**Small oil-free diaphragm vacuum pump for the laboratory bench**

**Who needs it and why**
- Teaching, water and food laboratories that filter, degas and run desiccators.
- They want vacuum at one switch, without oil to change or oil mist in the room.

**Performance**
- Free flow: at least 15 l/min.
- Final pressure: 20 mbar or lower.
- Outlet may be throttled to 0.5 bar gauge.
- Handles air, water vapour and ethanol vapour. Users fit a liquid trap and vent the pump before starting.

**Size and mains**
- At most 320 mm long, 100 mm wide and 160 mm high, without hoses and lead.
- At most 4 kg without the lead, so that one person moves it daily.
- 230 V, 50 Hz, at most 120 W.

**Must fit**
- Hose of 6 mm bore.
- G 1/8 ports, for customers' own fittings and silencers.
- Detachable lead with an IEC C13 connector.

**Environment and care**
- 5 to 40 °C indoors, IP20.
- Wiped with water or 70% ethanol. Drips must not collect on mains parts.
- The user changes valves and diaphragms with ordinary screwdrivers, without exposing mains parts.

**Business**
- 5,000 a year.
- Works cost at most 150 euros, with tools written off over three years.

**Our shop**
- We are a mid-sized maker of laboratory equipment, with machining, assembly and electrical test.
- Regular suppliers cover sheet metal, plastics, rubber, castings, forgings, powder metal, extrusions, turned parts, springs, printing, coating, motors and electrical components.

## Design

**What the numbers ask for**

- Flow: at 2,800 rpm, 15 l/min needs 15,000 / 2,800 = 5.4 cm³ per turn before losses.
- Vacuum: 1,013 / 20 means a compression of at least 51.
- Rod load: the atmosphere on a 41 mm working diameter gives 0.101 × 1,320 = 134 N. I design for 155 N, to allow for the web's changing share.

**Decisions**

1. **Two stages in series.** I estimate that one small chamber compresses about 10 times, so a single head stops near 100 mbar. Two heads in parallel double the flow but stop at the same pressure. In series, my estimates of 10.1 and 7.5 give 1,013 / 76 = 13 mbar before valve losses and leaks.

2. **Heads upright, one at each end of the motor.** Opposed horizontal heads would need 73 mm each side of the shaft, or 147 mm, against a limit of 100 mm. Upright heads stand 120 mm apart, with the motor between them and a straight tube joining their ports.

3. **A frameless motor between the crank housings.** A framed motor adds a 7 mm bearing and a coupling of about 15 mm at each end. That makes 287 + 44 = 331 mm, over the limit. Here the two housings centre the 72 mm stator, carry the 608 bearings and are drawn together by four M4 bolts. I estimate a running torque of 150 N mm. At 293 rad/s that is 44 W, which suits a small single-phase motor drawing 100 W.

4. **A 5 mm stroke without a guide pin.** The throw is 2.5 mm. The working diameter lies midway between the diaphragm's 30 mm flat middle and the 52 mm chamber, so a stroke sweeps 1,320 × 5 = 6.6 cm³, or 18.5 l/min. The rod is screwed rigidly to the diaphragm and tilts atan(2.5 / 49) = 2.9° each way. A crosshead would remove the tilt, but it adds a sliding pair that wears.

5. **The bearing follows from the throw.** The eccentric must contain an 8 mm shaft hole set 2.5 mm off centre, which reaches 6.5 mm from its axis. A bearing of 12 mm bore has a radius of only 6 mm. The 6002, with 15 mm bore, leaves a 1.0 mm wall.

6. **Cranks 180° apart, each with a counterweight.** Opposed cranks cancel each other's force but leave a rocking couple over 120 mm. Each gets about 200 g mm opposite its throw. A cone-point screw in a shaft dimple sets place and phase. At 155 N the peak torque is 388 N mm, or 97 N at the shaft's surface.

7. **Clearance set by shims.** At top centre the diaphragm's middle stands 0.34 mm below the chamber's roof. Each extra 0.1 mm over the working diameter adds 0.13 cm³ of dead volume, which costs vacuum. Gauged shims in 0.1 mm steps take up the height errors of housing, bearing and rod.

8. **One valve disc for four places.** It is symmetrical about its middle plane, so it serves as inlet or outlet. Its 2 mm rim is squeezed into a 1.6 mm pocket, by 20%.

9. **Gas parts in PPS-GF40, EPDM and PVDF.** These suit water and ethanol. PPS-GF40 keeps the plates stiff and moulds the chamber roof and valve seats directly, where aluminium heads would need machining and protection. The head is 58 mm square. Four disc springs clamp it with 4 × 210 = 840 N, against about 450 N from the rubber (estimated) and 106 N from 0.5 bar on the 52 mm chamber.

10. **An extruded aluminium case.** The cost aim rules out a large mould or die for a 256 mm case. Two extrusion dies are cheap and give screw ports, seam tongue and earth track at no extra operation. A case folded from 1 mm steel would weigh about the same, but its screw points, seam lip and earth stud would each need extra work.

11. **Electrics on the floor and in the ends.** A separate tray as high as the 31 mm mains inlet would raise the pump to 172 mm, over the limit. So the capacitor lies under the drive and the terminals behind it, the switch sits in the front cap and the inlet in the rear cap. A gutter below each head's panel carries drips past the mains parts to drains in the cap.

12. **One design for both stages.** Housing, rod, eccentric, counterweight and surround are each one design, turned end for end. The two heads are also alike, and face the same way. That puts 10,000 pieces a year on each tool, which serves the cost aim.

**How each family is made**

- Base and cover: extruded, sawn, machined and powder coated, with earth points masked.
- Caps, surrounds, plates, link tube, barbs, screw caps and fan: injection moulded, with draft and cored backs. The head plate's ports are tapped afterwards.
- Valve discs and diaphragms: moulded in EPDM. The disc parts in its middle plane, so flash stays off the seats. The diaphragm contains fabric and is vulcanised onto its steel stud.
- Crank housings and rods: die cast in A380, with stock only on machined faces.
- Shaft, eccentrics and studs: turned steel. The shaft's seats are ground.
- Counterweights: sintered as a plain prism, then drilled and tapped.
- Crank covers: stamped from 1 mm galvanised steel.
- Bought: motor set, bearings, switch, fused C14 inlet, capacitor, terminals, feet, O-rings, springs and fasteners.

**Order of assembly**

1. Fit feet, terminals, capacitor, cable clip and earth lugs to the base.
2. Press the rotor onto the shaft. Close the housings round stator and bearings, and draw up the tie bolts with both decks clamped on one flat plate.
3. Build each crank, slide it on and tighten its screw into the dimple. Fit the crank covers.
4. Gauge and shim each rod, then screw in its diaphragm by hand. Press on the fan.
5. Screw the drive to the base from below and wire it.
6. Earth the cover, slide in the surrounds and lower it over the drive.
7. Build both heads, join them with the link tube and screw them down together.
8. Fit the caps with switch and inlet, then the barbs.
9. Test earth, insulation, flow and vacuum.

**Check against the brief**

| Target | Verdict |
|---|---|
| 15 l/min | To be tested; 18.5 l/min swept |
| 20 mbar | To be tested; 13 mbar estimated before valve losses and leaks |
| 0.5 bar at outlet | Clamp load suffices on estimate; diaphragm life to be tested |
| Air, water and ethanol vapour | Materials suit them; ignition safety isn't shown. A torn diaphragm would vent ethanol into the case, where switch contacts spark, so sealed contacts or a separate vent must be settled before release |
| 320 × 100 × 160 mm | Met: about 287 × 90 × 141.4 mm, over rocker, inlet and screw heads |
| 4 kg | Met: 3.4 kg |
| 230 V, 120 W | Met on the motor's rating, 100 W; to be confirmed on test |
| Hose, lead | Met: 7.8 mm barb crest for 6 mm hose, C14 inlet |
| G 1/8 ports | Thread provided, but it starts 2.7 mm behind the port's face, so customers' own fittings are to be tested for grip and seal. A flat seal finds only (14.2 − 12.8) / 2 = 0.7 mm of face, so the port needs a wider face or a supplied adapter |
| 5 to 40 °C | To be tested |
| IP20 | Met by size: louvre gaps are under 7 mm, against a 12.5 mm ball and a 12 mm test finger |
| Wiping and drips | Gutters and drains provided; to be tested |
| User service | Met: heads, valves and diaphragms come out from above by cross-recessed screws, while housing decks and surrounds still cover the mains parts |
| 150 euros | Not costed; shared parts and extrusions serve it. Parts, labour and tools spread over 15,000 pumps are to be added up from quotes |

**Weak spots I accept**

- The link tube enters both heads, so both must be lifted together, by eight screws.
- The pump must start vented. At vacuum one rod's peak torque exceeds the motor's rated 300 N mm pull-out, and the other head and the rotor's inertia carry it over.
- Cooling is an estimate. At 2.5 l/s, all 100 W going into the air would warm it by 100 / (1.2 × 1,005 × 0.0025) = 33 K. In a 40 °C room that makes 73 °C, so winding, capacitor and diaphragm temperatures must still be worked out against their limits.
- EPDM suits water and alcohols but swells in hydrocarbon solvents, which need a different rubber.

design.py (build123d, millimetres) builds the pieces and their assembly, and ends with product, the parts list, where each made piece names the folder of its shop programs. Its other words: bodies: what moves as one, the first standing still; joins: how the copies of a body hold; joints: a tree, each at 0 in the pose drawn; holds_by: the pair that keeps a setting, or hand, or load; stops: copies that meet at the end of a range; loops: pins that close a linkage; followers: pushed along until they touch; springs: their two ends; cables: drawn only; order: each copy with the way it comes from, and how far; show: about six seconds of the product at work; comes_out: pulls right out; flexes: a piece that bends as the hinge; pushed: stays until it is moved on; limbs: a latch, tab or flap that bends as part of its piece; yearly: how many are made in a year; spec: the ratings, loads, sizes and flows of such a product. Part 1 of 2:

FILE: design.py
"""Two-stage mini diaphragm vacuum pump: 16 l/min, 20 mbar, 230 V."""
import math

from build123d import *


# Case: two aluminium sections between two moulded caps
CASE_L, CASE_W, CASE_R = 256, 90, 2.5
BOTTOM, SEAM, TOP = 10, 42.5, 114  # heights above the bench
WALL, FLOOR = 2, BOTTOM + 4  # the floor takes 1 d of M4
SLOT_W, SLOT_R = 67, 3  # the cover's slots for the head surrounds
SCREW_PORT_Y, SCREW_PORT_Z = 38.5, (26.5, 96)  # the upper cap screws lie between two louvres
FEET = [(x, y) for x in (-117, 117) for y in (-34, 34)]
CAP_D, BOW_R, CAP_WALL, CAP_SEAT = 13, 125, 2.2, 2
GAP_Z, GAP_PITCH, GAP_H, GAP_DEPTH, GAPS = 45.8, 8.4, 5.6, 3.2, 8  # between the louvres
NOSE_R, VENT_Z, VENT_R, VENT_RIB_Y = 1.4, 75, 31, 15
PAD_X, PANEL = 11.3, 2  # sunken flats for switch and inlet
SWITCH_Z, SWITCH_CUT = 24, (22, 19.4)
INLET_Z, INLET_CUT = 28.5, (32, 27.5)  # IEC 60320 C14 with fuse
SKIRT = [(0, 74), (3.3, 69), (4.3, 68.8), (7.8, 60.2)]  # height above the cover, width
GUTTER_X, GUTTER_W, GUTTER_H, GUTTER_T, GUTTER_END = 38.5, 4.5, 5.5, 1.3, 4.5  # under the seams of a surround's panel
HOOK_W, HOOK_L, HOOK_T, LIP_PLAY = 20, 3, 1.8, 0.05  # the hook and the gutter's lips grip under the cover
DRAIN_Y, DRAIN = 33, (2.5, 5)  # notches in a cap's lower rim
DUCT_D, DUCT_T, DUCT_L, DRIP_Y = 63, 1.5, 18, 22  # ring round the fan, 1.4 off its tips
TRACK_Y, TRACK_SLOT, TRACK_Z = -24, (7.4, 3.2), TOP - 7  # holds the head of the cover's M4 earth bolt

# Heads
HEAD_X, HEAD, HEAD_SCREW_PITCH = 60, 58, 49
PANEL_HALF, PANEL_END = SLOT_W / 2 - 0.2, CASE_L / 2 - HEAD_X - 0.3  # a surround's flat panel, from the middle of its head
DECK, JOINT, HEAD_TOP = 117, 124.5, 140.5  # undersides of the two plates, and the top
PLATE_H, HEAD_H = JOINT - DECK, HEAD_TOP - JOINT
NOTCH_H, NOTCH_R = 3.5, 4.8
DISC_H = 0.45  # disc springs, 0.6 free: 4 x 210 N against 450 N of rubber and 105 N of gas
GROOVE_PITCH, GROOVES = 4.5, 12
CELL_R, ROOF_R, WELL_R = 1.3, 1.1, 0.9  # inside the head plate: corners of its cells, their roofs, and the roofs of its wells
CENTRE_SCREW_Y, PLUG_D, PLUG_SUNK = 10, 9.4, 0.3
PLUG_BORE, PLUG_GRIP, PLUG_T, PLUG_H, PRY_W = 7.7, 0.2, 0.8, 4.5, 3
SPIGOT_D, SPIGOT_H, CENTRE_SEAT = 7.2, 2.5, 5.5
KEY, KEY_D, KEY_H = (20.5, 20.5), 2.4, 2  # the plates shut one way round only
PORT_Z, PORT_X, PORT_BOSS = 133.3, 31, 14.2
G18, G18_PITCH, G18_CORE, G18_DEPTH = 9.73, 0.907, 8.8, 10  # ISO 228 G 1/8
RING_SEAT_D, RING_SEAT_L, RING_MOUTH_D, RING_LEAD = 12.1, 2.7, 12.8, 0.8  # squeezes a 1.5 cord by 20 %
VALVE_X, VALVE_D, VALVE_RIM_D, VALVE_RIM_T, VALVE_POCKET = 14, 20.6, 17, 2, 1.6
FLAP_D, FLAP_T, BRIDGE_W, FLAP_LIFT = 12, 0.8, 2.4, 13  # lift in degrees
EARS_L, SEAT_HOLE, SEAT_PITCH = VALVE_D + 3, 2.6, 5  # ears set a disc's bridge true to the holes under it
INLET_WELL, OUTLET_WELL = (5.6, 10.2), (3, FLAP_D + 3)  # diameters of post and well
CHAMBER_D, CHAMBER_FLAT_D, CHAMBER_H, CHAMBER_R = 52, 41.6, 2.9, 4  # 6.7 cm3 a stroke; 0.24 clear of the rocking hub
SHELF_D, SHELF_H = 48.4, 0.3  # inner edge of the roof's shallow rim, on which the web rolls
DIAPHRAGM_D, RIM_T, RECESS_D, RECESS_H = 56.4, 3, 57.2, 2.5
WEB_D, WEB_T, WEB_RISE = 30, 1.2, 1.6  # the web arches from this diameter to the rim
TAPER_D, TAPER_Z = 36, -0.7  # from here the web's underside falls away to the stud's plate, so that vacuum bends it over a length
STUD_D, STUD_TOP, STUD_T, STUD_BOSS_D, STUD_SEAT, STUD_L = 26, 1.8, 2, 10, 8, 8
SHIM = 0.5  # nominal; each rod's is picked by gauge, in steps of 0.1, to set the top clearance
TUBE_D, TUBE_L, TUBE_BORE = 13, 2 * (HEAD_X - PORT_X) - 0.3, 5.6
TUBE_END = TUBE_L / 2 + 5.5
BARB_HEX, BARB_HEX_L, BARB_CREST_AT, BARB_L, BARB_SHANK = 12, 9, 18, 29.5, 8.5
BARB_NECK, BARB_CREST, BARB_BORE = 6.6, 7.8, 4  # for hose of 6 mm bore
BARB_LEAD, BARB_LEAD_ANGLE, BARB_LEAD_R = 1.5, 20, 0.3  # the O-ring slides on over this cone (ISO 3601-2)

# Drive; x runs outward from the middle of the motor
SHAFT_Z, THROW = 68, 2.5
ROD_L, TILT = math.hypot(DECK - SHAFT_Z, THROW), math.degrees(math.atan2(THROW, DECK - SHAFT_Z))
ROD_TOP, ROD_EYE_D, ROD_X, ROD_TAP = ROD_L - STUD_SEAT - SHIM, 39, (-6, 5), 10
STATOR_D, STACK, WINDING_X, ROTOR_D = 72, 32, 26.5, 40
MAIN_BEARING, ROD_BEARING = (8, 12.5, 22, 7), (15, 20.4, 32, 9)  # 608 and 6002: bore, inner ring, outside, width
MAIN_SEAT_D, ROD_SEAT_D = 22.02, 31.975  # H7 at its top; N7 for a C3 bearing, with retaining compound, which holds when heat eases the fit
BEARING_X, WAVE_H, BACKING_T = 41, 1.2, 0.5  # the rear bearing locates the shaft; the front one slides on a wave washer, 2.06 free
JOURNAL_X = BEARING_X + MAIN_BEARING[3]
SEAT_X = JOURNAL_X + WAVE_H + BACKING_T
SHAFT_ENDS, SHAFT_D, JOURNAL_D = (-119, 82), 7.99, 8.006  # g5 in the eccentrics' H7; journals k5
CORE_D, CORE_X, BODY_D, CORE_LEAD = 10.03, 17, 9.95, 2  # the rotor's seat, and the shaft beside it
TIP_D, TIP_L = 6.08, 6  # the fan's seat is knurled to about 6.3 and drawn plain
JOURNAL_L, HUB_D, HUB_L, HUB_SCREW_X = ROD_BEARING[3], 18.8, 17.5, 4  # eccentric, from its shoulder
HUB_STEP_X, HUB_FLAT = 8, 7.5  # a flat on the side of the throw keys the counterweight, and its step stops it
SHOULDER_X = HEAD_X + JOURNAL_L / 2
DIMPLE_X, DIMPLE_Z = SHOULDER_X + HUB_SCREW_X, 2.5  # tip of the 90 degree dimple that sets a crank's place and phase
WEIGHT_X, WEIGHT_T, WEIGHT_BORE, WEIGHT_RING, WEIGHT_R = SHOULDER_X + HUB_STEP_X, 8, 19, 28, 20.5
BOX_X, BOX_END, BOX_W, BOX_BOTTOM, BACK_T = 29, 91, 62.6, -29.5, 4
ROOM_W, ROOM_Z, DECK_Z = 54, (-25, 42), DECK - SHAFT_Z
CHEEK_X, CHEEK_R, CHEEK_Z = STACK / 2 - 3, (33, 39), 26
TIE_HOLES = [(y, z) for y in (-36.5, 36.5) for z in (-17, 17)]
LID_HOLES = [(y, z) for y in (-27, 27) for z in (-18, 33)]
LID_T, LID_W, LID_Z, LID_HOLE = 1, 62, (-28.5, 42.5), 11
LEG_Y, LEG_L, LEG_SCREW, SOLE_Z, SOLE_T = 20, 29, (46, 29), FLOOR - SHAFT_Z, 6.5
STOCK = 0.4  # on cast faces that are machined
FAN_D, FAN_H, FAN_HUB, FAN_BORE, BLADES = 60, 11, 26, 6, 5
BLADE = [(11, 11), (31, 25)]  # radius and width at root and tip

# Electrics on the floor
STRIP, STRIP_LIFT = (104, 19), 5  # off the floor, under the closed part of a panel, where a screwdriver reaches it
CAPACITOR_X, CAPACITOR_EAR = 66, 24.5
CLIP_X = -92  # keeps the switch's wires below the fan's ring
EARTHS = [(99, -22), (109, -30.5)]  # from the inlet, and on to the cover

# Bought switch, z out of the panel: in each pole a sprung plunger in the rocker tips a see-saw blade over
ROCKER_Z, ROCKER_R, ROCKER_UNDER, ROCK = 1, 8.3, 2, 10  # rocker and blades tip by ROCK degrees each way, in opposite senses
POLES, POLE_W, POLE_FLOOR, REST_X = (-5.5, 5.5), 7, -11.4, 3
TAB_T, TAB_W, TAB_PITCH, TAB_END = 0.8, 4.8, 7, -20
STEM_T, STEM_L, FULCRUM = 3.4, 8, 11  # the stem's end and the cradle's edge count from the rocker's pivot
PLUNGER_R, PLUNGER_L = 1.1, 4.7  # to the middle of its nose
SEESAW_T, TONGUE_L, TONGUE_W = 0.4, 5, 4.6
SEESAW_EAR, EAR_PLAY = 4.2, 0.05  # at rest the stem is clear of the ears, so the spring alone sets the contact's force
SPRING_WIRE, SPRING_D, SPRING_FREE, SPRING_RATE = 0.25, 2.1, 7.5, 0.9  # 7 active coils; N/mm
ROCK_RAD, EDGE_Z = math.radians(ROCK), ROCKER_Z - FULCRUM
NOSE_DEPTH = (FULCRUM * math.cos(ROCK_RAD) - SEESAW_T - PLUNGER_R) / math.cos(2 * ROCK_RAD)
SPRING_L = NOSE_DEPTH - PLUNGER_L

MIN = (Align.CENTER, Align.CENTER, Align.MIN)
MAX = (Align.CENTER, Align.CENTER, Align.MAX)


def along_x(x, y=0, z=0):
    return Location((x, y, z), (0, 90, 0))


def turned(*points):
    """A solid of revolution about z through (radius, z) points."""
    with BuildPart() as body:
        with BuildSketch(Plane.XZ):
            Polygon(*points, align=None)
        revolve(axis=Axis.Z)
    return body.part


# ---------------------------------------------------------------- case
def case_section(keep):
    """The section of cover (Keep.TOP) or base (Keep.BOTTOM), across y and z."""
    inner = CASE_W / 2 - WALL
    with BuildSketch() as section:
        with Locations((0, (BOTTOM + TOP) / 2)):
            RectangleRounded(CASE_W, TOP - BOTTOM, CASE_R)
        with Locations((0, (FLOOR + TOP - WALL) / 2)):
            RectangleRounded(2 * inner, TOP - WALL - FLOOR, 1, mode=Mode.SUBTRACT)
        with Locations(*[(SCREW_PORT_Y, z) for z in SCREW_PORT_Z]):  # open ports for tapping screws
            Circle(3)
            Rectangle(5, 3.5, align=(Align.MIN, Align.CENTER))
            Circle(1.15, mode=Mode.SUBTRACT)
            Polygon((0, 0), (-4, 2.8), (-4, -2.8), align=None, mode=Mode.SUBTRACT)
        with Locations((CASE_W / 2, SEAM)):
            RegularPolygon(0.4, 4, mode=Mode.SUBTRACT)
        split(bisect_by=Plane.XZ.offset(-SEAM), keep=Keep.BOTTOM if keep == Keep.TOP else Keep.TOP)
        if keep == Keep.BOTTOM:  # tongue that centres the cover
            Polygon((inner, SEAM - 4), (inner, SEAM), (inner - 0.3, SEAM), (inner - 0.3, SEAM + 3), (inner - 1.8, SEAM + 3), (inner - 1.8, SEAM - 2), align=None)
        split(bisect_by=Plane.YZ)
        mirror(about=Plane.YZ)
        if keep == Keep.TOP:
            with Locations((TRACK_Y, TOP - WALL)):
                Rectangle(TRACK_SLOT[0] + 2 * WALL, TOP - WALL - TRACK_Z, align=(Align.CENTER, Align.MAX))
                Rectangle(*TRACK_SLOT, align=(Align.CENTER, Align.MAX), mode=Mode.SUBTRACT)
                Rectangle(4.5, TOP - TRACK_Z, align=(Align.CENTER, Align.MAX), mode=Mode.SUBTRACT)
    return section.sketch


def make_base():
    with BuildPart() as base:
        with BuildSketch(Plane.YZ):
            add(case_section(Keep.BOTTOM))
        extrude(amount=CASE_L / 2, both=True)
        with BuildSketch(Plane.XY.offset(BOTTOM)):
            for d, places in {4.5: BASE_CLEAR, **BASE_TAPS}.items():
                with Locations(*places):
                    Circle(d / 2)
        extrude(amount=FLOOR - BOTTOM, mode=Mode.SUBTRACT)
    return base.part


def make_cover():
    with BuildPart() as cover:
        with BuildSketch(Plane.YZ):
            add(case_section(Keep.TOP))
        extrude(amount=CASE_L / 2, both=True)
        with BuildSketch(Plane.XY.offset(TOP)):
            with Locations((HEAD_X - SLOT_W / 2, 0)):
                RectangleRounded(CASE_L / 2, SLOT_W, SLOT_R, align=(Align.MIN, Align.CENTER))
            mirror(about=Plane.YZ)
        extrude(amount=TRACK_Z - TOP, mode=Mode.SUBTRACT)
    return cover.part


def bow(inset):
    """The upright cylinder that lies inset behind a cap's bowed front."""
    return Solid.make_cylinder(BOW_R - inset, 2 * TOP, Plane((CAP_D - BOW_R, 0, 0), x_dir=(-1, 0, 0)))


def cap_room(pad_w, pad_top):
    """The hollow back of an end cap."""
    low, high = BOTTOM + CAP_WALL, TOP - CAP_WALL
    panel_top, band = GAP_Z - GAP_H / 2 - CAP_WALL, GAP_Z + (GAPS - 1) * GAP_PITCH + GAP_H / 2 + CAP_WALL
    with BuildPart() as room:
        with BuildSketch(Plane.YZ):
            with Locations((0, (low + high) / 2)):
                RectangleRounded(CASE_W - 2 * CAP_WALL, high - low, 1)
        extrude(amount=CAP_D, taper=1)
        add(bow(CAP_WALL), mode=Mode.INTERSECT)
        with BuildPart(mode=Mode.SUBTRACT):  # the wall behind the louvres lies further in
            with BuildSketch(Plane.XZ):
                Polygon((0, panel_top + 0.3), (CAP_D, panel_top), (CAP_D, band), (0, band - 0.3), align=None)
            extrude(amount=CASE_W / 2, both=True)
            add(bow(GAP_DEPTH + CAP_WALL), mode=Mode.SUBTRACT)
        with BuildSketch(Plane.YZ):  # flat behind the pad
            with Locations((0, low)):
                Rectangle(pad_w - 2 * CAP_WALL, pad_top - CAP_WALL - low, align=(Align.CENTER, Align.MIN))
        extrude(amount=PAD_X - PANEL, taper=1)
        with Locations((PAD_X - PANEL, 0, 0)):
            Box(CAP_D, pad_w + 2 * CAP_WALL, pad_top + 2 * CAP_WALL, align=(Align.MIN, Align.CENTER, Align.MIN), mode=Mode.SUBTRACT)
        with Locations(*[Location((0, y, z), (0, 90, 0)) for y in (-SCREW_PORT_Y, SCREW_PORT_Y) for z in SCREW_PORT_Z]):
            Cone(5, 5.2, CAP_D, align=MIN, mode=Mode.SUBTRACT)  # screw bosses
        with BuildSketch(Plane.YZ):  # a sloping ledge wedges the end of the surround up against the cover
            with Locations((0, TOP - GUTTER_H - GUTTER_END * math.tan(math.radians(2)))):
                Rectangle(40, 1.3, align=(Align.CENTER, Align.MAX))
        extrude(amount=CAP_D, taper=-2, mode=Mode.SUBTRACT)
        with Locations((0, -DRAIN_Y, BOTTOM - 1), (0, DRAIN_Y, BOTTOM - 1)):
            Box(*DRAIN, CAP_WALL + 2, align=(Align.MIN, Align.CENTER, Align.MIN))
    return room.part


def end_cap(pad_w, pad_top, cut, cut_z):
    """Origin on the bench below the case's end face, +x outward."""
    with BuildPart() as gaps:
        with BuildSketch(Plane.XZ):
            with Locations(*[(0, GAP_Z + k * GAP_PITCH) for k in range(GAPS)]):
                Polygon((0, -GAP_H / 2), (14, -GAP_H / 2 - 0.4), (14, GAP_H / 2 + 0.4), (0, GAP_H / 2), align=None)
        extrude(amount=CASE_W, both=True)
    with BuildPart() as cap:
        with BuildSketch(Plane.YZ):
            with Locations((0, (BOTTOM + TOP) / 2)):
                RectangleRounded(CASE_W, TOP - BOTTOM, CASE_R)
        extrude(amount=CAP_D + 1, taper=1)
        add(bow(0), mode=Mode.INTERSECT)
        fillet(cap.faces().sort_by(Axis.X)[-1].edges(), 2)
        with Locations(*[Location((CAP_SEAT, y, z), (0, 90, 0)) for y in (-SCREW_PORT_Y, SCREW_PORT_Y) for z in SCREW_PORT_Z]):
            Cone(3.2, 3.5, CAP_D, align=MIN, mode=Mode.SUBTRACT)
            Cylinder(1.7, CAP_SEAT, align=MAX, mode=Mode.SUBTRACT)
        add(gaps.part - bow(GAP_DEPTH), mode=Mode.SUBTRACT)
        with BuildSketch(Plane.XZ):  # the louvres' round noses
            with Locations((CAP_D - NOSE_R - 0.02, GAP_Z)):
                Rectangle(3, (GAPS - 1) * GAP_PITCH, align=(Align.MIN, Align.MIN))
                with Locations(*[(0, (k + 0.5) * GAP_PITCH) for k in range(GAPS - 1)]):
                    Circle(NOSE_R, mode=Mode.SUBTRACT)
        revolve(axis=Axis((CAP_D - BOW_R, 0, 0), (0, 0, 1)), mode=Mode.SUBTRACT)
        with BuildSketch(Plane.YZ.offset(PAD_X - 4)):
            with Locations((0, pad_top)):
                RectangleRounded(pad_w, 20, 2, align=(Align.CENTER, Align.MAX))
        extrude(amount=4, taper=1)
        with BuildSketch(Plane.YZ.offset(PAD_X)):
            RectangleRounded(pad_w, 2 * pad_top, 3)
        extrude(amount=3, taper=-3, mode=Mode.SUBTRACT)
        with BuildPart(mode=Mode.SUBTRACT):  # round vent, crossed by the louvres and two ribs
            with Locations(Location((0, 0, VENT_Z), (0, 90, 0))):
                Cone(VENT_R, VENT_R + 0.5, CAP_D, align=MIN)
            add(Part(gaps.solids().sort_by(Axis.Z)[1:]), mode=Mode.INTERSECT)
            with BuildSketch():
                with Locations((0, -VENT_RIB_Y), (0, VENT_RIB_Y)):
                    Polygon((0, -1.3), (14, -0.9), (14, 0.9), (0, 1.3), align=None)
            extrude(amount=TOP, mode=Mode.SUBTRACT)
        add(cap_room(pad_w, pad_top), mode=Mode.SUBTRACT)
        with Locations((PAD_X, 0, cut_z)):
            Box(2 * PANEL, *cut, mode=Mode.SUBTRACT)
    return cap.part


FRONT_PAD, REAR_PAD = (30, 38.5), (39, 47)  # width and top


def make_front_cap():
    """The ring on its back makes the fan draw through the vent, keeps the wires off it and roofs the switch."""
    shell, room = end_cap(*FRONT_PAD, SWITCH_CUT, SWITCH_Z), cap_room(*FRONT_PAD)
    with BuildPart() as duct:
        with BuildSketch(Plane.YZ.offset(-DUCT_L)):
            with Locations((-DRIP_Y, SHAFT_Z - 30), (DRIP_Y, SHAFT_Z - 30)):  # drip edges, clear of the switch
                Rectangle(DUCT_T, 6.5, align=(Align.CENTER, Align.MIN))
        extrude(amount=DUCT_L + CAP_D, taper=-0.5)
        with Locations(along_x(-DUCT_L, 0, SHAFT_Z)):
            Cone(DUCT_D / 2 + DUCT_T, DUCT_D / 2 + DUCT_T + 0.3, DUCT_L + CAP_D, align=MIN)
            Cone(DUCT_D / 2, DUCT_D / 2 - 0.3, DUCT_L + CAP_D, align=MIN, mode=Mode.SUBTRACT)
    with BuildPart() as cap:
        add(shell)
        add([duct.part & room, duct.part.split(Plane.YZ, Keep.BOTTOM)])
    return cap.part


def make_rear_cap():
    return end_cap(*REAR_PAD, INLET_CUT, INLET_Z)


def surround_room():
    """The hollow under the skirt, up to the opening for the head."""
    with BuildPart() as room:
        for z, w in ((-WALL, BOX_W + 1.2), (3.3, BOX_W + 1), (5.8, HEAD + 0.7), (SKIRT[-1][0], HEAD + 0.6)):
            with BuildSketch(Plane.XY.offset(z)):
                RectangleRounded(w, w, 1)
        loft(ruled=True)
    return room.part


def under_panel():
    """The hollow that the gutter runs round."""
    with BuildPart() as hollow:
        with BuildSketch(Plane.XY.offset(-GUTTER_H)):
            Rectangle(PANEL_END - 1.5, 2 * PANEL_HALF - 3, align=(Align.MIN, Align.CENTER))
        extrude(amount=GUTTER_H - WALL, taper=1)
    return hollow.part


def make_head_surround():
    """Origin on the cover's top at the middle of the head, +x toward the end cap.
    What seeps through the panel's seams runs along the gutter to its two open corners, beside the mains parts, and out of the cap's drains."""
    half, end, lip = PANEL_HALF, PANEL_END, -WALL - LIP_PLAY
    nose = CASE_L / 2 - HEAD_X + GUTTER_END
    with BuildPart() as gutter:
        with BuildSketch(Plane.XY.offset(-GUTTER_H)):  # its end reaches into the cap
            Polygon((end - 1, 0), (nose, 0), (nose, 24), (nose - 2.5, half), (end - 1, half), align=None)
            mirror(about=Plane.XZ)
        extrude(amount=GUTTER_H - WALL - 0.5, taper=1)
        with BuildSketch(Plane.XY.offset(-GUTTER_H)):
            with Locations((GUTTER_X, 0)):
                Rectangle(end - GUTTER_X, 2 * (half + GUTTER_W), align=(Align.MIN, Align.CENTER))
        extrude(amount=GUTTER_H + lip, taper=1)
        with BuildSketch(Plane.XY.offset(GUTTER_T - GUTTER_H)):
            start, side, front = GUTTER_X + GUTTER_T, half + GUTTER_W - GUTTER_T, nose - GUTTER_T
            Polygon((start, 0), (front, 0), (front, 24), (front - 2.5, half), (front - 2.5, side), (start, side), align=None)
            mirror(about=Plane.XZ)
        extrude(amount=GUTTER_H, taper=-1, mode=Mode.SUBTRACT)
        with BuildSketch(Plane.XY.offset(-WALL)):  # its inner wall hangs from the panel's edge
            with Locations((GUTTER_X + 1, 0)):
                Rectangle(end - GUTTER_X - 1, 2 * half, align=(Align.MIN, Align.CENTER))
        extrude(amount=WALL + GUTTER_T / 2 - GUTTER_H, taper=-1)
        add(under_panel(), mode=Mode.SUBTRACT)
    with BuildPart() as surround:
        for z, w in SKIRT:
            with BuildSketch(Plane.XY.offset(z)):
                RectangleRounded(w, w, 2)
        loft(ruled=True)
        with BuildSketch() as panel:
            Polygon((-half, -half), (end, -half), (end, half), (-half, half), align=None)
            fillet(panel.vertices().group_by(Axis.X)[0], SLOT_R)
        extrude(amount=-WALL)
        add(gutter.part)
        with BuildSketch(Plane.XZ):  # hook under the root of the cover's slot
            Polygon((1.4 - half, -WALL), (-half, -WALL), (-half, lip), (-half - HOOK_L, lip - 0.3), (-half - HOOK_L, -WALL - HOOK_T), (1.4 - half, -WALL - HOOK_T), align=None)
        extrude(amount=HOOK_W / 2, both=True)
        add(surround_room(), mode=Mode.SUBTRACT)
    return surround.part


# ---------------------------------------------------------------- heads
def corners():
    return GridLocations(HEAD_SCREW_PITCH, HEAD_SCREW_PITCH, 2, 2)


def centre_screws(z=0):
    return Locations((0, -CENTRE_SCREW_Y, z), (0, CENTRE_SCREW_Y, z))


def rib_cells(valve_boss, screw_boss, port_rib):
    """The cored cells between the ribs of a plate."""
    with BuildSketch() as cells:
        Rectangle(HEAD - 4.4, HEAD - 4.4)
        for k, mode in ((1.1, Mode.SUBTRACT), (0.9, Mode.ADD)):  # a diamond of ribs ties the four bosses
            Polygon((k * VALVE_X, 0), (0, k * CENTRE_SCREW_Y), (-k * VALVE_X, 0), (0, -k * CENTRE_SCREW_Y), align=None, mode=mode)
        with corners():
            Rectangle(13, 13, mode=Mode.SUBTRACT)
        with GridLocations(1, 37.6, 1, 2):
            Rectangle(HEAD, 1.6, mode=Mode.SUBTRACT)
        with GridLocations(9.4, 40, 5, 2):
            Rectangle(1.6, 26, mode=Mode.SUBTRACT)
        with GridLocations(2 * VALVE_X, 1, 2, 1):
            Circle(valve_boss, mode=Mode.SUBTRACT)
        with GridLocations(HEAD - 10, 1, 2, 1):
            Rectangle(10, port_rib, mode=Mode.SUBTRACT)
        with centre_screws():
            Circle(screw_boss, mode=Mode.SUBTRACT)
    return Sketch([cell for cell in cells.faces() if cell.area > 20])


def port_core():
    """The cored bore of the +x port, in the head plate, with a lead-in for the O-ring and one for the thread."""
    end, seat = VALVE_X + 3.5, PORT_X - RING_SEAT_L
    bore = turned((0, end), (G18_CORE / 2 - 0.2, end), (G18_CORE / 2 - 0.05, seat - 0.6), (G18 / 2 + 0.1, seat), (RING_SEAT_D / 2, seat),
                  (RING_SEAT_D / 2, PORT_X - RING_LEAD), (RING_MOUTH_D / 2, PORT_X), (0, PORT_X))
    return along_x(0, 0, PORT_Z - JOINT) * bore


def valve_wells():
    """A narrow ring in the inlet seat (-x), whose wide post backs the flaps, and the well over the outlet valve (+x)."""
    top = HEAD_H - 2.5
    with BuildPart() as wells:
        for x, (post, d) in ((-VALVE_X, INLET_WELL), (VALVE_X, OUTLET_WELL)):
            with Locations((x, 0)):
                add(turned((post / 2, -1), (d / 2, -1), (d / 2 - 0.15, top), (post / 2 + 0.15, top)))
        fillet(wells.edges().group_by(Axis.Z)[-1], WELL_R)
    return wells.solids()


def head_cells():
    """The hollows between the head plate's ribs, rounded in every corner."""
    cells = rib_cells(VALVE_D / 2 + 0.1, PLUG_BORE / 2 + 1.55, G18 + 3)
    with BuildPart() as hollows:
        with BuildSketch():
            add(cells)
            offset(amount=-CELL_R)
            offset(amount=CELL_R)
        extrude(amount=HEAD_H - 2.5, taper=0.6)
        fillet(hollows.edges().group_by(Axis.Z)[-1], ROOF_R)
    return hollows.part


def head_plate_moulding():
    """Origin at the middle of the underside; gas enters at -x."""
    seat, cells = (VALVE_POCKET - FLAP_T) / 2, head_cells()
    bores, ledge = [port_core(), Rot(0, 0, 180) * port_core(), *valve_wells()], HEAD_H - PLUG_SUNK - PLUG_T
    with BuildPart() as plate:
        with BuildSketch():
            RectangleRounded(HEAD, HEAD, 1)
        extrude(amount=HEAD_H, taper=0.6)
        with Locations(Location((0, 0, PORT_Z - JOINT), (0, 90, 0))):
            Cylinder(PORT_BOSS / 2, 2 * PORT_X)
        with BuildSketch(Plane.XY.offset(HEAD_H)):
            with PolarLocations(0, 4):
                with Locations((HEAD_SCREW_PITCH / 2 - NOTCH_R, HEAD_SCREW_PITCH / 2 - NOTCH_R)):
                    RectangleRounded(20, 20, NOTCH_R, align=(Align.MIN, Align.MIN))
        extrude(amount=-NOTCH_H, taper=1, mode=Mode.SUBTRACT)
        with Locations((0, 0, HEAD_H)):
            with GridLocations(1, GROOVE_PITCH, 1, GROOVES):
                Box(HEAD, 1, 0.8, mode=Mode.SUBTRACT)
        with BuildSketch(Plane.XY.offset(HEAD_H)):  # the way of the gas
            Polygon((16, -1.2), (21, 0), (16, 1.2), align=None)
        extrude(amount=-0.3, mode=Mode.SUBTRACT)
        add(cells, mode=Mode.SUBTRACT)
        with Locations(KEY):
            Cylinder(KEY_D / 2 + 0.2, KEY_H + 0.3, align=MIN, mode=Mode.SUBTRACT)
        with Locations((-VALVE_X, 0)):
            Cylinder(FLAP_D / 2 + 0.5, seat, align=MAX)  # inlet seat
        with Locations((VALVE_X, 0)):
            Cylinder(2, seat, align=MAX)
        add(bores, mode=Mode.SUBTRACT)
        with corners():
            Cone(2.4, 2.25, HEAD_H - NOTCH_H, align=MIN, mode=Mode.SUBTRACT)
        with centre_screws():
            Cylinder(SPIGOT_D / 2 + 0.15, SPIGOT_H, align=MIN, mode=Mode.SUBTRACT)
            Cylinder(1.7, CENTRE_SEAT, align=MIN, mode=Mode.SUBTRACT)
        with centre_screws(CENTRE_SEAT):
            Cone(PLUG_BORE / 2 - 0.1, PLUG_BORE / 2, ledge - CENTRE_SEAT, align=MIN, mode=Mode.SUBTRACT)
        with centre_screws(ledge):
            Cylinder(PLUG_D / 2, HEAD_H - ledge, align=MIN, mode=Mode.SUBTRACT)
        with BuildSketch(Plane.YZ):  # a ramp leads a screwdriver under each cap's flange
            with Locations((CENTRE_SCREW_Y + PLUG_BORE / 2, HEAD_H)):
                Polygon((-0.4, 0), (-0.4, -2.8), (2.4, 0), align=None)
            mirror(about=Plane.YZ)
        extrude(amount=PRY_W / 2, both=True, mode=Mode.SUBTRACT)
    return plate.part


def make_head_plate():
    moulding = head_plate_moulding()
    with BuildPart() as plate:
        add(moulding)
        with Locations(*[Location((side * PORT_X, 0, PORT_Z - JOINT), (0, side * 90, 0)) for side in (-1, 1)]):
            Cylinder(G18 / 2, G18_DEPTH, align=MAX, mode=Mode.SUBTRACT)
            Cylinder(G18_CORE / 2, G18_DEPTH + 1.5, align=MAX, mode=Mode.SUBTRACT)
    return plate.part


def chamber():
    """The roof follows the arched web at the top of its stroke."""
    with BuildPart() as room:
        with BuildSketch(Plane.XZ) as section:
            Polygon((0, 0), (CHAMBER_D / 2, 0), (SHELF_D / 2, SHELF_H), (CHAMBER_FLAT_D / 2, CHAMBER_H), (0, CHAMBER_H), align=None)
            fillet([v for v in section.vertices() if v.X > 0 and v.Y > 0], CHAMBER_R)
        revolve(axis=Axis.Z)
    return room.part


def make_intermediate_plate():
    """Origin at the middle of the underside, which is dished as the chamber's roof."""
    pocket, cells = PLATE_H - VALVE_POCKET, rib_cells(VALVE_D / 2 + 1.4, SPIGOT_D / 2 + 0.4, 4)
    flap, dish = pocket + (VALVE_POCKET - FLAP_T) / 2, chamber()
    with BuildPart() as plate:
        with BuildSketch():
            RectangleRounded(HEAD, HEAD, 1)
        extrude(amount=PLATE_H, taper=0.6)
        extrude(Plane.XY.offset(PLATE_H).reverse() * cells, amount=PLATE_H - 2.5, taper=1, mode=Mode.SUBTRACT)
        with Locations((0, 0, 2.2)):
            Cone(CHAMBER_D / 2 + 0.5, CHAMBER_FLAT_D / 2 + 0.5, CHAMBER_H, align=MIN)
        add(dish, mode=Mode.SUBTRACT)
        with Locations((-VALVE_X, 0, pocket), (VALVE_X, 0, pocket)):  # valve pockets and seats
            Cylinder(VALVE_D / 2 + 0.2, VALVE_POCKET, align=MIN, mode=Mode.SUBTRACT)
            Box(BRIDGE_W + 0.4, EARS_L + 0.6, VALVE_POCKET, align=MIN, mode=Mode.SUBTRACT)
        with Locations((-VALVE_X, 0, flap)):  # inlet: room for the flaps to drop; the holes lie under the bridge, where no flap can cover them
            Cylinder(FLAP_D / 2 + 1, 1.1, align=MAX, mode=Mode.SUBTRACT)
            Cylinder(1.5, 1.1, align=MAX)
            with GridLocations(1, 10, 1, 2):
                Cylinder(1.7, flap, align=MAX, mode=Mode.SUBTRACT)
        with Locations((VALVE_X, 0, flap)):  # outlet: flat seat, four holes
            Cylinder(FLAP_D / 2 + 0.5, 1, align=MAX)
            with GridLocations(SEAT_PITCH + 1, SEAT_PITCH, 2, 2):
                Cylinder(SEAT_HOLE / 2, flap, align=MAX, mode=Mode.SUBTRACT)
        with Locations((-VALVE_X, 0, flap), (VALVE_X, 0, flap)):
            Cylinder(0.7, FLAP_T - 0.1, align=MIN)  # centring pins
        with centre_screws(PLATE_H + SPIGOT_H):
            Cylinder(SPIGOT_D / 2, SPIGOT_H, align=MAX)
            Cylinder(2, 5, align=MAX, mode=Mode.SUBTRACT)  # for the inserts
        with Locations((*KEY, PLATE_H)):
            Cone(KEY_D / 2, KEY_D / 2 - 0.1, KEY_H, align=MIN)
        with corners():
            Cone(2.25, 2.35, PLATE_H, align=MIN, mode=Mode.SUBTRACT)
    return plate.part


def make_valve_disc():
    """Reversible: two flaps on a bridge, inside a rim that is squeezed by 20 %. The bridge runs on as two ears."""
    with BuildPart() as valve:
        Cylinder(VALVE_D / 2, VALVE_RIM_T)
        Cylinder(VALVE_RIM_D / 2, VALVE_RIM_T, mode=Mode.SUBTRACT)
        with BuildSketch():
            Circle(FLAP_D / 2)
            Rectangle(BRIDGE_W, EARS_L)
            Circle(0.75, mode=Mode.SUBTRACT)
        extrude(amount=FLAP_T / 2, both=True)
    return valve.part


def make_diaphragm_stud():
    """Origin at the middle of the diaphragm's top face."""
    under, end = -STUD_TOP - STUD_T, -STUD_SEAT - STUD_L
    return turned((0, -STUD_TOP), (STUD_D / 2, -STUD_TOP), (STUD_D / 2, under), (STUD_BOSS_D / 2, under), (STUD_BOSS_D / 2, -STUD_SEAT),
                  (1.9, -STUD_SEAT), (1.9, -STUD_SEAT - 1.5), (2.5, -STUD_SEAT - 1.5), (2.5, end + 0.6), (1.9, end), (0, end))


def make_diaphragm():
    """Origin at the middle of its top face. A 0.3 ply of polyamide fabric runs through it from rim to rim and bears the pressure; it is not drawn.
    Drawn as moulded: the rod rocks its middle by 3 degrees and the rim is squeezed by 17 %."""
    r, root, rim, hub = CHAMBER_D / 2, WEB_D / 2, DIAPHRAGM_D / 2, STUD_D / 2
    crest, bead, under = (root + r) / 2, (RIM_T - RECESS_H) / 2, -STUD_TOP - STUD_T
    with BuildPart() as diaphragm:
        with BuildSketch(Plane.XZ):
            with BuildLine():
                Spline((root, 0), (crest, WEB_RISE), (r, 0), tangents=((1, 0), (1, 0)))
                Polyline((r, 0), (r + 0.3, bead), (rim, bead), (rim, bead - RIM_T), (r + 0.3, bead - RIM_T), (r + 0.3, -WEB_T - 1))
                RadiusArc((r + 0.3, -WEB_T - 1), (r - 0.7, -WEB_T), -1)
                Spline((r - 0.7, -WEB_T), (crest, WEB_RISE - WEB_T), (TAPER_D / 2, TAPER_Z), (hub + 1.2, under), tangents=((-1, 0), (-1, -1)))
                Polyline((hub + 1.2, under), (hub + 1.1, under - 1.5), (hub - 3, under - 1.5), (hub - 3.5, under), (hub, under), (hub, -STUD_TOP), (0, -STUD_TOP), (0, 0), (root, 0))
            make_face()
        revolve(axis=Axis.Z)
    return diaphragm.part


def make_screw_cap():
    """Origin at the middle of its top. The flange seats on a ledge, and the thin skirt grips the bore below it."""
    flange, skirt = PLUG_D / 2 - 0.2, (PLUG_BORE + PLUG_GRIP) / 2
    return turned((0, 0), (flange - 0.3, 0), (flange, -0.3), (flange, -PLUG_T), (skirt, -PLUG_T), (skirt, 1.2 - PLUG_H), (skirt - 0.3, -PLUG_H),
                  (skirt - 0.85, -PLUG_H), (skirt - 0.95, -1), (0, -1))


def make_link_tube():
    """Each end has a pilot that enters the port, and a chamfer up to the land for its O-ring."""
    land = TUBE_L / 2 + RING_SEAT_L - 0.1
    half = [(TUBE_D / 2, TUBE_L / 2), (G18 / 2, TUBE_L / 2), (G18 / 2, land), (4.2, land + 0.7), (4.15, TUBE_END), (TUBE_BORE / 2 + 0.35, TUBE_END)]
    return turned(*half, (TUBE_BORE / 2, 0), *[(r, -z) for r, z in half[::-1]])


def make_hose_barb():
    """Origin on the face that seats on the port, the hose goes on from +z."""
    neck, bore, tip = BARB_NECK / 2, BARB_BORE / 2, G18 / 2 - BARB_LEAD * math.tan(math.radians(BARB_LEAD_ANGLE))
    with BuildPart() as barb:
        with BuildSketch():
            RegularPolygon(BARB_HEX / 2, 6, major_radius=False)
        extrude(amount=BARB_HEX_L)
        Cylinder(7, 1.5, align=MIN)  # collar that shuts the O-ring in
        with BuildSketch(Plane.XZ) as shank:
            Polygon((0, 0), (0, -BARB_SHANK), (tip, -BARB_SHANK), (G18 / 2, BARB_LEAD - BARB_SHANK), (G18 / 2, 0), align=None)
            fillet([v for v in shank.vertices() if v.X > 0 and v.Y < 0], BARB_LEAD_R)
        revolve(axis=Axis.Z)
        with BuildSketch(Plane.XZ):
            Polygon((0, 0), (neck, 0), (neck, BARB_CREST_AT), (BARB_CREST / 2, BARB_CREST_AT + 0.3), (neck, BARB_L - 0.5), (neck - 0.4, BARB_L), (0, BARB_L), align=None)
        revolve(axis=Axis.Z)
        with BuildSketch(Plane.XZ):
            Polygon((0, -BARB_SHANK), (3.1, -BARB_SHANK), (2.9, BARB_HEX_L - 3), (bore - 0.2, BARB_HEX_L - 2), (bore, BARB_L), (0, BARB_L), align=None)
        revolve(axis=Axis.Z, mode=Mode.SUBTRACT)
    return barb.part


# ---------------------------------------------------------------- drive
def housing_room():
    """The crank chamber, open toward +x."""
    with BuildPart() as room:
        with BuildSketch(Plane.YZ.offset(BOX_X + BACK_T)):
            with Locations((0, sum(ROOM_Z) / 2)):
                RectangleRounded(ROOM_W, ROOM_Z[1] - ROOM_Z[0], 2)
        extrude(amount=BOX_END - BOX_X - BACK_T, taper=-1.3)
        fillet(room.faces().sort_by(Axis.X)[0].edges(), 1)
        with Locations(*[along_x(BOX_X + BACK_T, y, z) for y, z in LID_HOLES]):
            Cone(4.2, 2.9, BOX_END - BOX_X - BACK_T, align=MIN, mode=Mode.SUBTRACT)
        with Locations(along_x(BOX_X + BACK_T)):
            Cone(15.5, 14.5, SEAT_X + 2.5 - BOX_X - BACK_T, align=MIN, mode=Mode.SUBTRACT)  # bearing boss
    return room.part


def bearing_core():
    """The cored bore of the bearing boss, with a lead-in, and stock in the seat."""
    r = MAIN_BEARING[2] / 2
    return along_x(0) * turned((0, BOX_X), (r + 1, BOX_X), (r + 0.5, BEARING_X - 2), (r - 0.3, BEARING_X), (r - 0.7, SEAT_X - STOCK), (r - 1.7, SEAT_X - STOCK), (r - 1.9, SEAT_X + 2.5), (0, SEAT_X + 2.5))


def deck_core():
    """The cored opening under the diaphragm."""
    return Pos(HEAD_X, 0, DECK_Z + STOCK) * Solid.make_cone(CHAMBER_D / 2, CHAMBER_D / 2 - 0.5, 9, Plane.XY.rotated((180, 0, 0)))


def housing_casting():
    """Origin on the shaft at the middle of the motor; it parts at BOX_X."""
    cores = [housing_room(), bearing_core(), deck_core()]
    sole, back, (inner, outer) = SOLE_Z - 2 * STOCK, BOX_X + BACK_T, CHEEK_R
    pillar = turned((0, CHEEK_X), (4.4, CHEEK_X), (4.8, BOX_X), (4.6, back), (0, back))
    with BuildPart() as cheeks:  # two cheeks hold the stator; air passes above and below them
        with BuildSketch():
            Polygon((CHEEK_X, inner + 0.7), (CHEEK_X, outer - 0.4), (BOX_X, outer), (back, outer - 0.2), (back, 20), (BOX_X, 20), (BOX_X, inner), align=None)
        revolve(axis=Axis.X)
        with BuildSketch(Plane.XZ):
            Polygon((0, 0), (0, CHEEK_Z - 1), (BOX_X, CHEEK_Z), (back, CHEEK_Z - 0.2), (back, 0), align=None)
            mirror(about=Plane.XZ)
        extrude(amount=outer, both=True, mode=Mode.INTERSECT)
    with BuildPart() as casting:
        with BuildSketch(Plane.YZ.offset(BOX_X)):
            with Locations((0, BOX_BOTTOM)):
                RectangleRounded(BOX_W, DECK_Z - BOX_BOTTOM + 6, 3, align=(Align.CENTER, Align.MIN))
        extrude(amount=BOX_END - BOX_X, taper=0.7)
        split(bisect_by=Plane.XY.offset(DECK_Z + STOCK), keep=Keep.BOTTOM)
        with BuildSketch(Plane.YZ.offset(BOX_X)) as legs:
            Polygon((LEG_Y, BOX_BOTTOM + 2), (LEG_Y, sole), (34, sole), (34, SOLE_Z + SOLE_T), (LEG_Y + 4, SOLE_Z + SOLE_T), (LEG_Y + 4, BOX_BOTTOM + 2), align=None)
            fillet(legs.vertices().sort_by_distance((LEG_Y + 4, SOLE_Z + SOLE_T))[0], 1.5)
            mirror(about=Plane.YZ)
        extrude(amount=LEG_L, dir=(1, 0, 0), taper=1)
        add(cheeks.part)
        with Locations(*[along_x(0, y, z) for y, z in TIE_HOLES]):
            add(pillar)
        add(cores, mode=Mode.SUBTRACT)
    return casting.part


def make_crank_housing():
    casting = housing_casting()
    with BuildPart() as housing:
        add(casting)
        split(bisect_by=Plane.XY.offset(DECK_Z), keep=Keep.BOTTOM)
        split(bisect_by=Plane.XY.offset(SOLE_Z), keep=Keep.TOP)
        with Locations((HEAD_X, 0, DECK_Z)):
            Cylinder(RECESS_D / 2, RECESS_H, align=MAX, mode=Mode.SUBTRACT)
            with corners():
                Cylinder(2, 8, align=MAX, mode=Mode.SUBTRACT)
        with Locations(along_x(0)):
            Cylinder(STATOR_D / 2, STACK / 2, align=MIN, mode=Mode.SUBTRACT)
            Cylinder(MAIN_SEAT_D / 2, SEAT_X, align=MIN, mode=Mode.SUBTRACT)
        with Locations(*[along_x(0, y, z) for y, z in TIE_HOLES]):
            Cylinder(2.25, BOX_X + BACK_T, align=MIN, mode=Mode.SUBTRACT)
        with Locations(*[along_x(BOX_END, y, z) for y, z in LID_HOLES]):
            Cylinder(1.5, 6, align=MAX, mode=Mode.SUBTRACT)
            Cylinder(1.25, 8, align=MAX, mode=Mode.SUBTRACT)
        with Locations(*[(LEG_SCREW[0], side * LEG_SCREW[1], SOLE_Z) for side in (-1, 1)]):
            Cylinder(2, SOLE_T, align=MIN, mode=Mode.SUBTRACT)
    return housing.part


def make_crank_cover():
    """Its middle hole passes the shaft and vents the crank chamber."""
    with BuildPart() as lid:
        with BuildSketch():
            with Locations((0, sum(LID_Z) / 2)):
                RectangleRounded(LID_W, LID_Z[1] - LID_Z[0], 3)
            Circle(LID_HOLE / 2, mode=Mode.SUBTRACT)
            with Locations(*LID_HOLES):
                Circle(1.7, mode=Mode.SUBTRACT)
        extrude(amount=LID_T)
    return lid.part


def make_shaft():
    """Along x, with a dimple for each eccentric's set screw and a stepped seat for the fan."""
    start, end = SHAFT_ENDS
    journal = [(CORE_D / 2, CORE_X), (BODY_D / 2, CORE_X + CORE_LEAD), (BODY_D / 2, BEARING_X), (JOURNAL_D / 2, BEARING_X), (JOURNAL_D / 2, JOURNAL_X + 1), (SHAFT_D / 2, JOURNAL_X + 1)]
    tip = lambda d, x: [(d / 2, x - 0.5), (d / 2 - 0.5, x), (0, x)]
    fan_end = [*journal, (SHAFT_D / 2, -start - TIP_L), (TIP_D / 2, -start - TIP_L), *tip(TIP_D, -start)]
    bar = along_x(0) * turned(*journal, *tip(SHAFT_D, end), *[(r, -x) for r, x in fan_end[::-1]])
    with BuildPart() as shaft:
        add(bar)
        with Locations((DIMPLE_X, 0, DIMPLE_Z), (-DIMPLE_X, 0, DIMPLE_Z)):
            Cone(0, 2, 2, align=MIN, mode=Mode.SUBTRACT)
    return shaft.part


def make_eccentric():
    """Origin on its own axis, x, at the shoulder; the shaft lies THROW toward -y."""
    r = ROD_BEARING[0] / 2 + 0.005
    blank = along_x(0) * turned((0, -JOURNAL_L), (r - 0.3, -JOURNAL_L), (r, -JOURNAL_L + 0.5), (r, 0), (HUB_D / 2, 0), (HUB_D / 2, HUB_L), (0, HUB_L))
    with BuildPart() as eccentric:
        add(blank)
        with Locations(along_x(0, -THROW)):
            Cylinder(MAIN_BEARING[0] / 2, 2 * HUB_L, mode=Mode.SUBTRACT)
        with Locations((HUB_SCREW_X, -THROW, 0)):
            Cylinder(2, HUB_D, align=MIN, mode=Mode.SUBTRACT)
        with Locations((HUB_STEP_X, HUB_FLAT)):
            Box(HUB_L, HUB_D, HUB_D, align=(Align.MIN, Align.MIN, Align.CENTER), mode=Mode.SUBTRACT)
    return eccentric.part


def weight_outline():
    """Round the eccentric's hub, with the mass opposite the throw: 200 g mm, for all that turns and a quarter of what rises and falls."""
    with BuildSketch() as outline:
        with Locations((-THROW, 0)):
            Circle(WEIGHT_R)
        split(bisect_by=Plane.YZ.offset(-4), keep=Keep.BOTTOM)
        Circle(WEIGHT_RING / 2)
        fillet(outline.vertices().filter_by_position(Axis.X, -4.1, -3.9), 2)
    return outline.sketch


def weight_bore():
    """A D, 0.1 clear of the hub and its flat."""
    with BuildSketch() as bore:
        Circle(WEIGHT_BORE / 2)
        split(bisect_by=Plane.YZ.offset(HUB_FLAT + 0.1), keep=Keep.BOTTOM)
    return bore.sketch


def make_counterweight():
    section = weight_outline() - weight_bore()
    with BuildPart() as weight:
        extrude(section, amount=WEIGHT_T, dir=(0, 0, 1))
        with Locations(along_x(0, 0, WEIGHT_T / 2)):
            Cylinder(2, WEIGHT_RING, align=MIN, mode=Mode.SUBTRACT)
    return weight.part


def rod_casting():
    """Origin at the middle of the bearing, the stud toward +z; it parts at x = 0."""
    r, bore, (back, front) = ROD_EYE_D / 2, ROD_BEARING[2] / 2, ROD_X
    seat = -JOURNAL_L / 2 + STOCK
    eye = along_x(0) * turned((bore - 1.6, back), (r - 0.3, back), (r, 0), (r - 0.3, front), (bore + 0.3, front), (bore - 0.3, front - 1), (bore - 0.75, seat), (bore - 1.5, seat))
    with BuildPart() as rod:
        with BuildSketch(Plane.YZ):
            Polygon((-12, 13), (12, 13), (4, ROD_TOP - 4), (-4, ROD_TOP - 4), align=None)
            Circle(r - 1, mode=Mode.SUBTRACT)
        extrude(amount=2, both=True, taper=3)
        add(eye)
        with Locations((0, 0, r - 1)):
            Cone(3, STUD_BOSS_D / 2 - 0.3, 8, align=MIN)
        with Locations((0, 0, r + 7)):
            Cylinder(STUD_BOSS_D / 2 - 0.3, ROD_TOP + STOCK - r - 7, align=MIN)
    return rod.part


def make_connecting_rod():
    casting = rod_casting()
    with BuildPart() as rod:
        add(casting)
        split(bisect_by=Plane.XY.offset(ROD_TOP), keep=Keep.BOTTOM)
        with Locations(along_x(-JOURNAL_L / 2)):
            Cylinder(ROD_SEAT_D / 2, 2 * JOURNAL_L, align=MIN, mode=Mode.SUBTRACT)
        with Locations((0, 0, ROD_TOP)):
            Cylinder(2.5, ROD_TAP, align=MAX, mode=Mode.SUBTRACT)
            Cylinder(2.1, ROD_TAP + 1.5, align=MAX, mode=Mode.SUBTRACT)
    return rod.part


def fan_blade(under, over):
    """A twisted blade along +x, between two heights measured from its underside."""
    with BuildPart() as blade:
        for r, w in BLADE:
            with BuildSketch(Plane.YZ.offset(r)):
                Polygon((-w / 2, under), (w / 2, FAN_H - 2 + under), (w / 2, FAN_H - 2 + over), (-w / 2, over), align=None)
        loft()
    return blade.part


def make_fan():
    """Origin on the open side of the hub, which is pressed over the shaft's knurl up to its shoulder."""
    blade = fan_blade(0, 2)
    with BuildPart() as fan:
        with PolarLocations(0, BLADES):
            add(blade)
        Cylinder(FAN_D / 2, 2 * FAN_H, mode=Mode.INTERSECT)
        Cone(FAN_HUB / 2, FAN_HUB / 2 - 0.1, FAN_H, align=MIN)
        with BuildSketch(Plane.XZ):
            Polygon((5.5, 0), (FAN_HUB / 2 - 1.8, 0), (FAN_HUB / 2 - 2, FAN_H - 2), (5.7, FAN_H - 2), align=None)
        revolve(axis=Axis.Z, mode=Mode.SUBTRACT)
        Cylinder(FAN_BORE / 2, TIP_L, align=MIN, mode=Mode.SUBTRACT)
        with Locations((0, 0, TIP_L)):
            Cone(3.5, 3.6, FAN_H - TIP_L, align=MIN, mode=Mode.SUBTRACT)
    return fan.part


# ---------------------------------------------------------------- bought parts: outsides only but for the switch, without balls or serrations
def make_ring(bore, outside, height, z=0):
    return turned((bore / 2, z), (outside / 2, z), (outside / 2, z + height), (bore / 2, z + height))

def make_outer_ring(bore, inner, outside, width):
    a, b, c = inner / 2 + 0.05, outside / 2 - 1.8, outside / 2
    return turned((a, 0.3), (b, 0.3), (b, 0), (c, 0), (c, width), (b, width), (b, width - 0.3), (a, width - 0.3))


def make_wave_washer():
    rise = (WAVE_H - 0.3) / 2
    wave = lambda r: Edge.make_spline([(r * math.cos(a), r * math.sin(a), rise + rise * math.cos(3 * a)) for a in (math.radians(10 * k) for k in range(36))], periodic=True)
    with BuildPart() as washer:
        extrude(Face.make_surface_from_curves(wave(8.9), wave(10.8)), amount=0.3, dir=(0, 0, 1))
    return washer.part


def make_pan_screw(d, length, head, height):
    with BuildPart() as screw:
        Cylinder(head / 2, height, align=MIN)
        fillet(screw.edges().sort_by(Axis.Z)[-1], 0.5 * height)
        Cylinder(d / 2, length, align=MAX)
        with BuildPart(mode=Mode.SUBTRACT):  # cross recess
            with Locations((0, 0, height)):
                Box(head, 0.25 * d, 2 * height)
                Box(0.25 * d, head, 2 * height)
                Cone(0.15 * d, 0.55 * d, 0.7 * height, align=MAX, mode=Mode.INTERSECT)
    return screw.part


def make_socket_screw(length, head=0):
    """M4: a set screw, or a cap screw with a head of that diameter."""
    with BuildPart() as screw:
        Cylinder(2, length, align=MAX)
        if head:
            Cylinder(head / 2, 4, align=MIN)
        with BuildSketch(Plane.XY.offset(4 if head else 0)):
            RegularPolygon(1.5 if head else 1, 6, major_radius=False)
        extrude(amount=-2, mode=Mode.SUBTRACT)
    return screw.part


def make_cone_screw():
    """M4x6 set screw with a 90 degree point, 1 across at its tip."""
    with BuildPart() as screw:
        add(make_socket_screw(4.5))
        with Locations((0, 0, -4.5)):
            Cone(0.5, 2, 1.5, align=MAX)
    return screw.part


def make_nut():
    with BuildPart() as nut:
        with BuildSketch():
            RegularPolygon(3.5, 6, major_radius=False)
            Circle(2, mode=Mode.SUBTRACT)
        extrude(amount=3.2)
    return nut.part


def make_hex_bolt():
    with BuildPart() as bolt:
        with BuildSketch():
            RegularPolygon(3.5, 6, major_radius=False)
        extrude(amount=2.8)
        Cylinder(2, 8, align=MAX)
    return bolt.part


def make_stator():
    half = [(ROTOR_D / 2 + 0.3, STACK / 2), (22, STACK / 2), (22, WINDING_X - 2), (24, WINDING_X), (29, WINDING_X), (31, WINDING_X - 2), (31, STACK / 2), (STATOR_D / 2, STACK / 2)]
    return turned(*half, *[(r, -z) for r, z in half[::-1]])


def make_rotor():
    half = [(5, STACK / 2), (12, STACK / 2), (12, STACK / 2 + 5), (19, STACK / 2 + 5), (19, STACK / 2), (ROTOR_D / 2, STACK / 2)]
    return turned(*half, *[(r, -z) for r, z in half[::-1]])


def make_foot():
    with BuildPart() as foot:
        Cone(6.25, 7.5, BOTTOM, align=MAX)
        fillet(foot.edges().group_by(Axis.Z)[0], 1.1)
        Hole(1.65)
        with Locations((0, 0, -2.8)):
            Cylinder(3.4, BOTTOM, align=MAX, mode=Mode.SUBTRACT)
            Cylinder(4.2, 1, align=MIN, mode=Mode.SUBTRACT)  # its washer, moulded in
    return foot.part


def make_switch_cradle():
    """A pole's middle tab ends in the edge that the blade rocks on, between two horns."""
    half = TAB_T / 2
    with BuildPart() as cradle:
        with BuildSketch(Plane.XZ):
            Polygon((-half, TAB_END), (half, TAB_END), (half, EDGE_Z - half), (0, EDGE_Z), (-half, EDGE_Z - half), align=None)
        extrude(amount=TAB_W / 2, both=True)
        with Locations((0, 0, POLE_FLOOR)), GridLocations(1, TAB_W + 1, 1, 2):
            Box(TAB_T, 1, 2.6, align=MIN)
    return cradle.part


def make_switch_contact():
    """A pole's outer tab ends in a finger over the blade's tongue."""
    face = EDGE_Z + TONGUE_L * math.sin(ROCK_RAD) + SEESAW_T * math.cos(ROCK_RAD)
    with BuildPart() as contact:
        with Locations((TAB_PITCH, 0, face + TAB_T)):
            Box(TAB_T, TAB_W, face + TAB_T - TAB_END, align=MAX)
            Box(2.8, 2, TAB_T, align=(Align.MAX, Align.CENTER, Align.MAX))
    return contact.part


def make_switch_blade():
    """Origin on the cradle's edge. By the ears the rocker's stem forces over a blade that sticks."""
    ear = STEM_L * math.sin(2 * ROCK_RAD) + STEM_T / 2 * math.cos(2 * ROCK_RAD) - FULCRUM * math.sin(ROCK_RAD) + EAR_PLAY
    with BuildPart() as blade:
        Box(2 * ear, POLE_W, SEESAW_T, align=MIN)
        with GridLocations(2 * ear + SEESAW_T, 1, 2, 1):
            Box(SEESAW_T, POLE_W, SEESAW_EAR, align=MIN)
        for height, mode in ((SEESAW_EAR, Mode.SUBTRACT), (SEESAW_T, Mode.ADD)):  # the middle of each end stays flat, as a tongue
            Box(2 * TONGUE_L, TONGUE_W, height, align=MIN, mode=mode)
        with GridLocations(1, POLE_W, 1, 2):  # notches for the horns
            Box(TAB_T + 0.3, POLE_W - TONGUE_W, 2 * SEESAW_T, mode=Mode.SUBTRACT)
    return blade.part


def make_switch_plunger():
    """Origin at the middle of its greased nose."""
    with BuildPart() as plunger:
        Cylinder(PLUNGER_R, PLUNGER_L, align=MIN)
        Sphere(PLUNGER_R)
    return plunger.part


def make_switch_housing():
    ledge = ROCKER_Z - ROCKER_R * math.sin(math.asin(ROCKER_UNDER / ROCKER_R) + ROCK_RAD)
    tabs = [make_switch_cradle(), make_switch_contact()]
    with BuildPart() as housing:
        Box(21, 24, 2, align=MIN)
        fillet(housing.edges().filter_by(Axis.Z), 1)
        chamfer(housing.faces().sort_by(Axis.Z)[-1].edges(), 0.5)
        Box(18.9, 21.7, 12.5, align=MAX)
        with BuildSketch(Plane.XZ):  # snap wedges
            Polygon((9.4, -PANEL - 0.05), (10.2, -PANEL - 0.05), (9.4, -8), align=None)
            mirror(about=Plane.YZ)
        extrude(amount=4.8, both=True)
        with Locations((0, 0, ledge)):  # the well's floor stops the rocker both ways
            Box(16.9, 20.3, 21, align=MIN, mode=Mode.SUBTRACT)
        with Locations(Location((0, 0, ROCKER_Z), (90, 0, 0))):
            Cylinder(0.65, 21.2, mode=Mode.SUBTRACT)
        with Locations(*[(0, y, POLE_FLOOR) for y in POLES]):  # a chamber for each pole, with a rib that the open blade rests on
            Box(16.9, POLE_W + 0.4, -POLE_FLOOR, align=MIN, mode=Mode.SUBTRACT)
            with Locations((REST_X, 0)):
                Box(1, POLE_W + 0.4, EDGE_Z - REST_X * math.tan(ROCK_RAD) - POLE_FLOOR, align=(Align.MAX, Align.CENTER, Align.MIN))
        with Locations(*[(0, y) for y in POLES]):
            add(tabs, mode=Mode.SUBTRACT)
    return housing.part
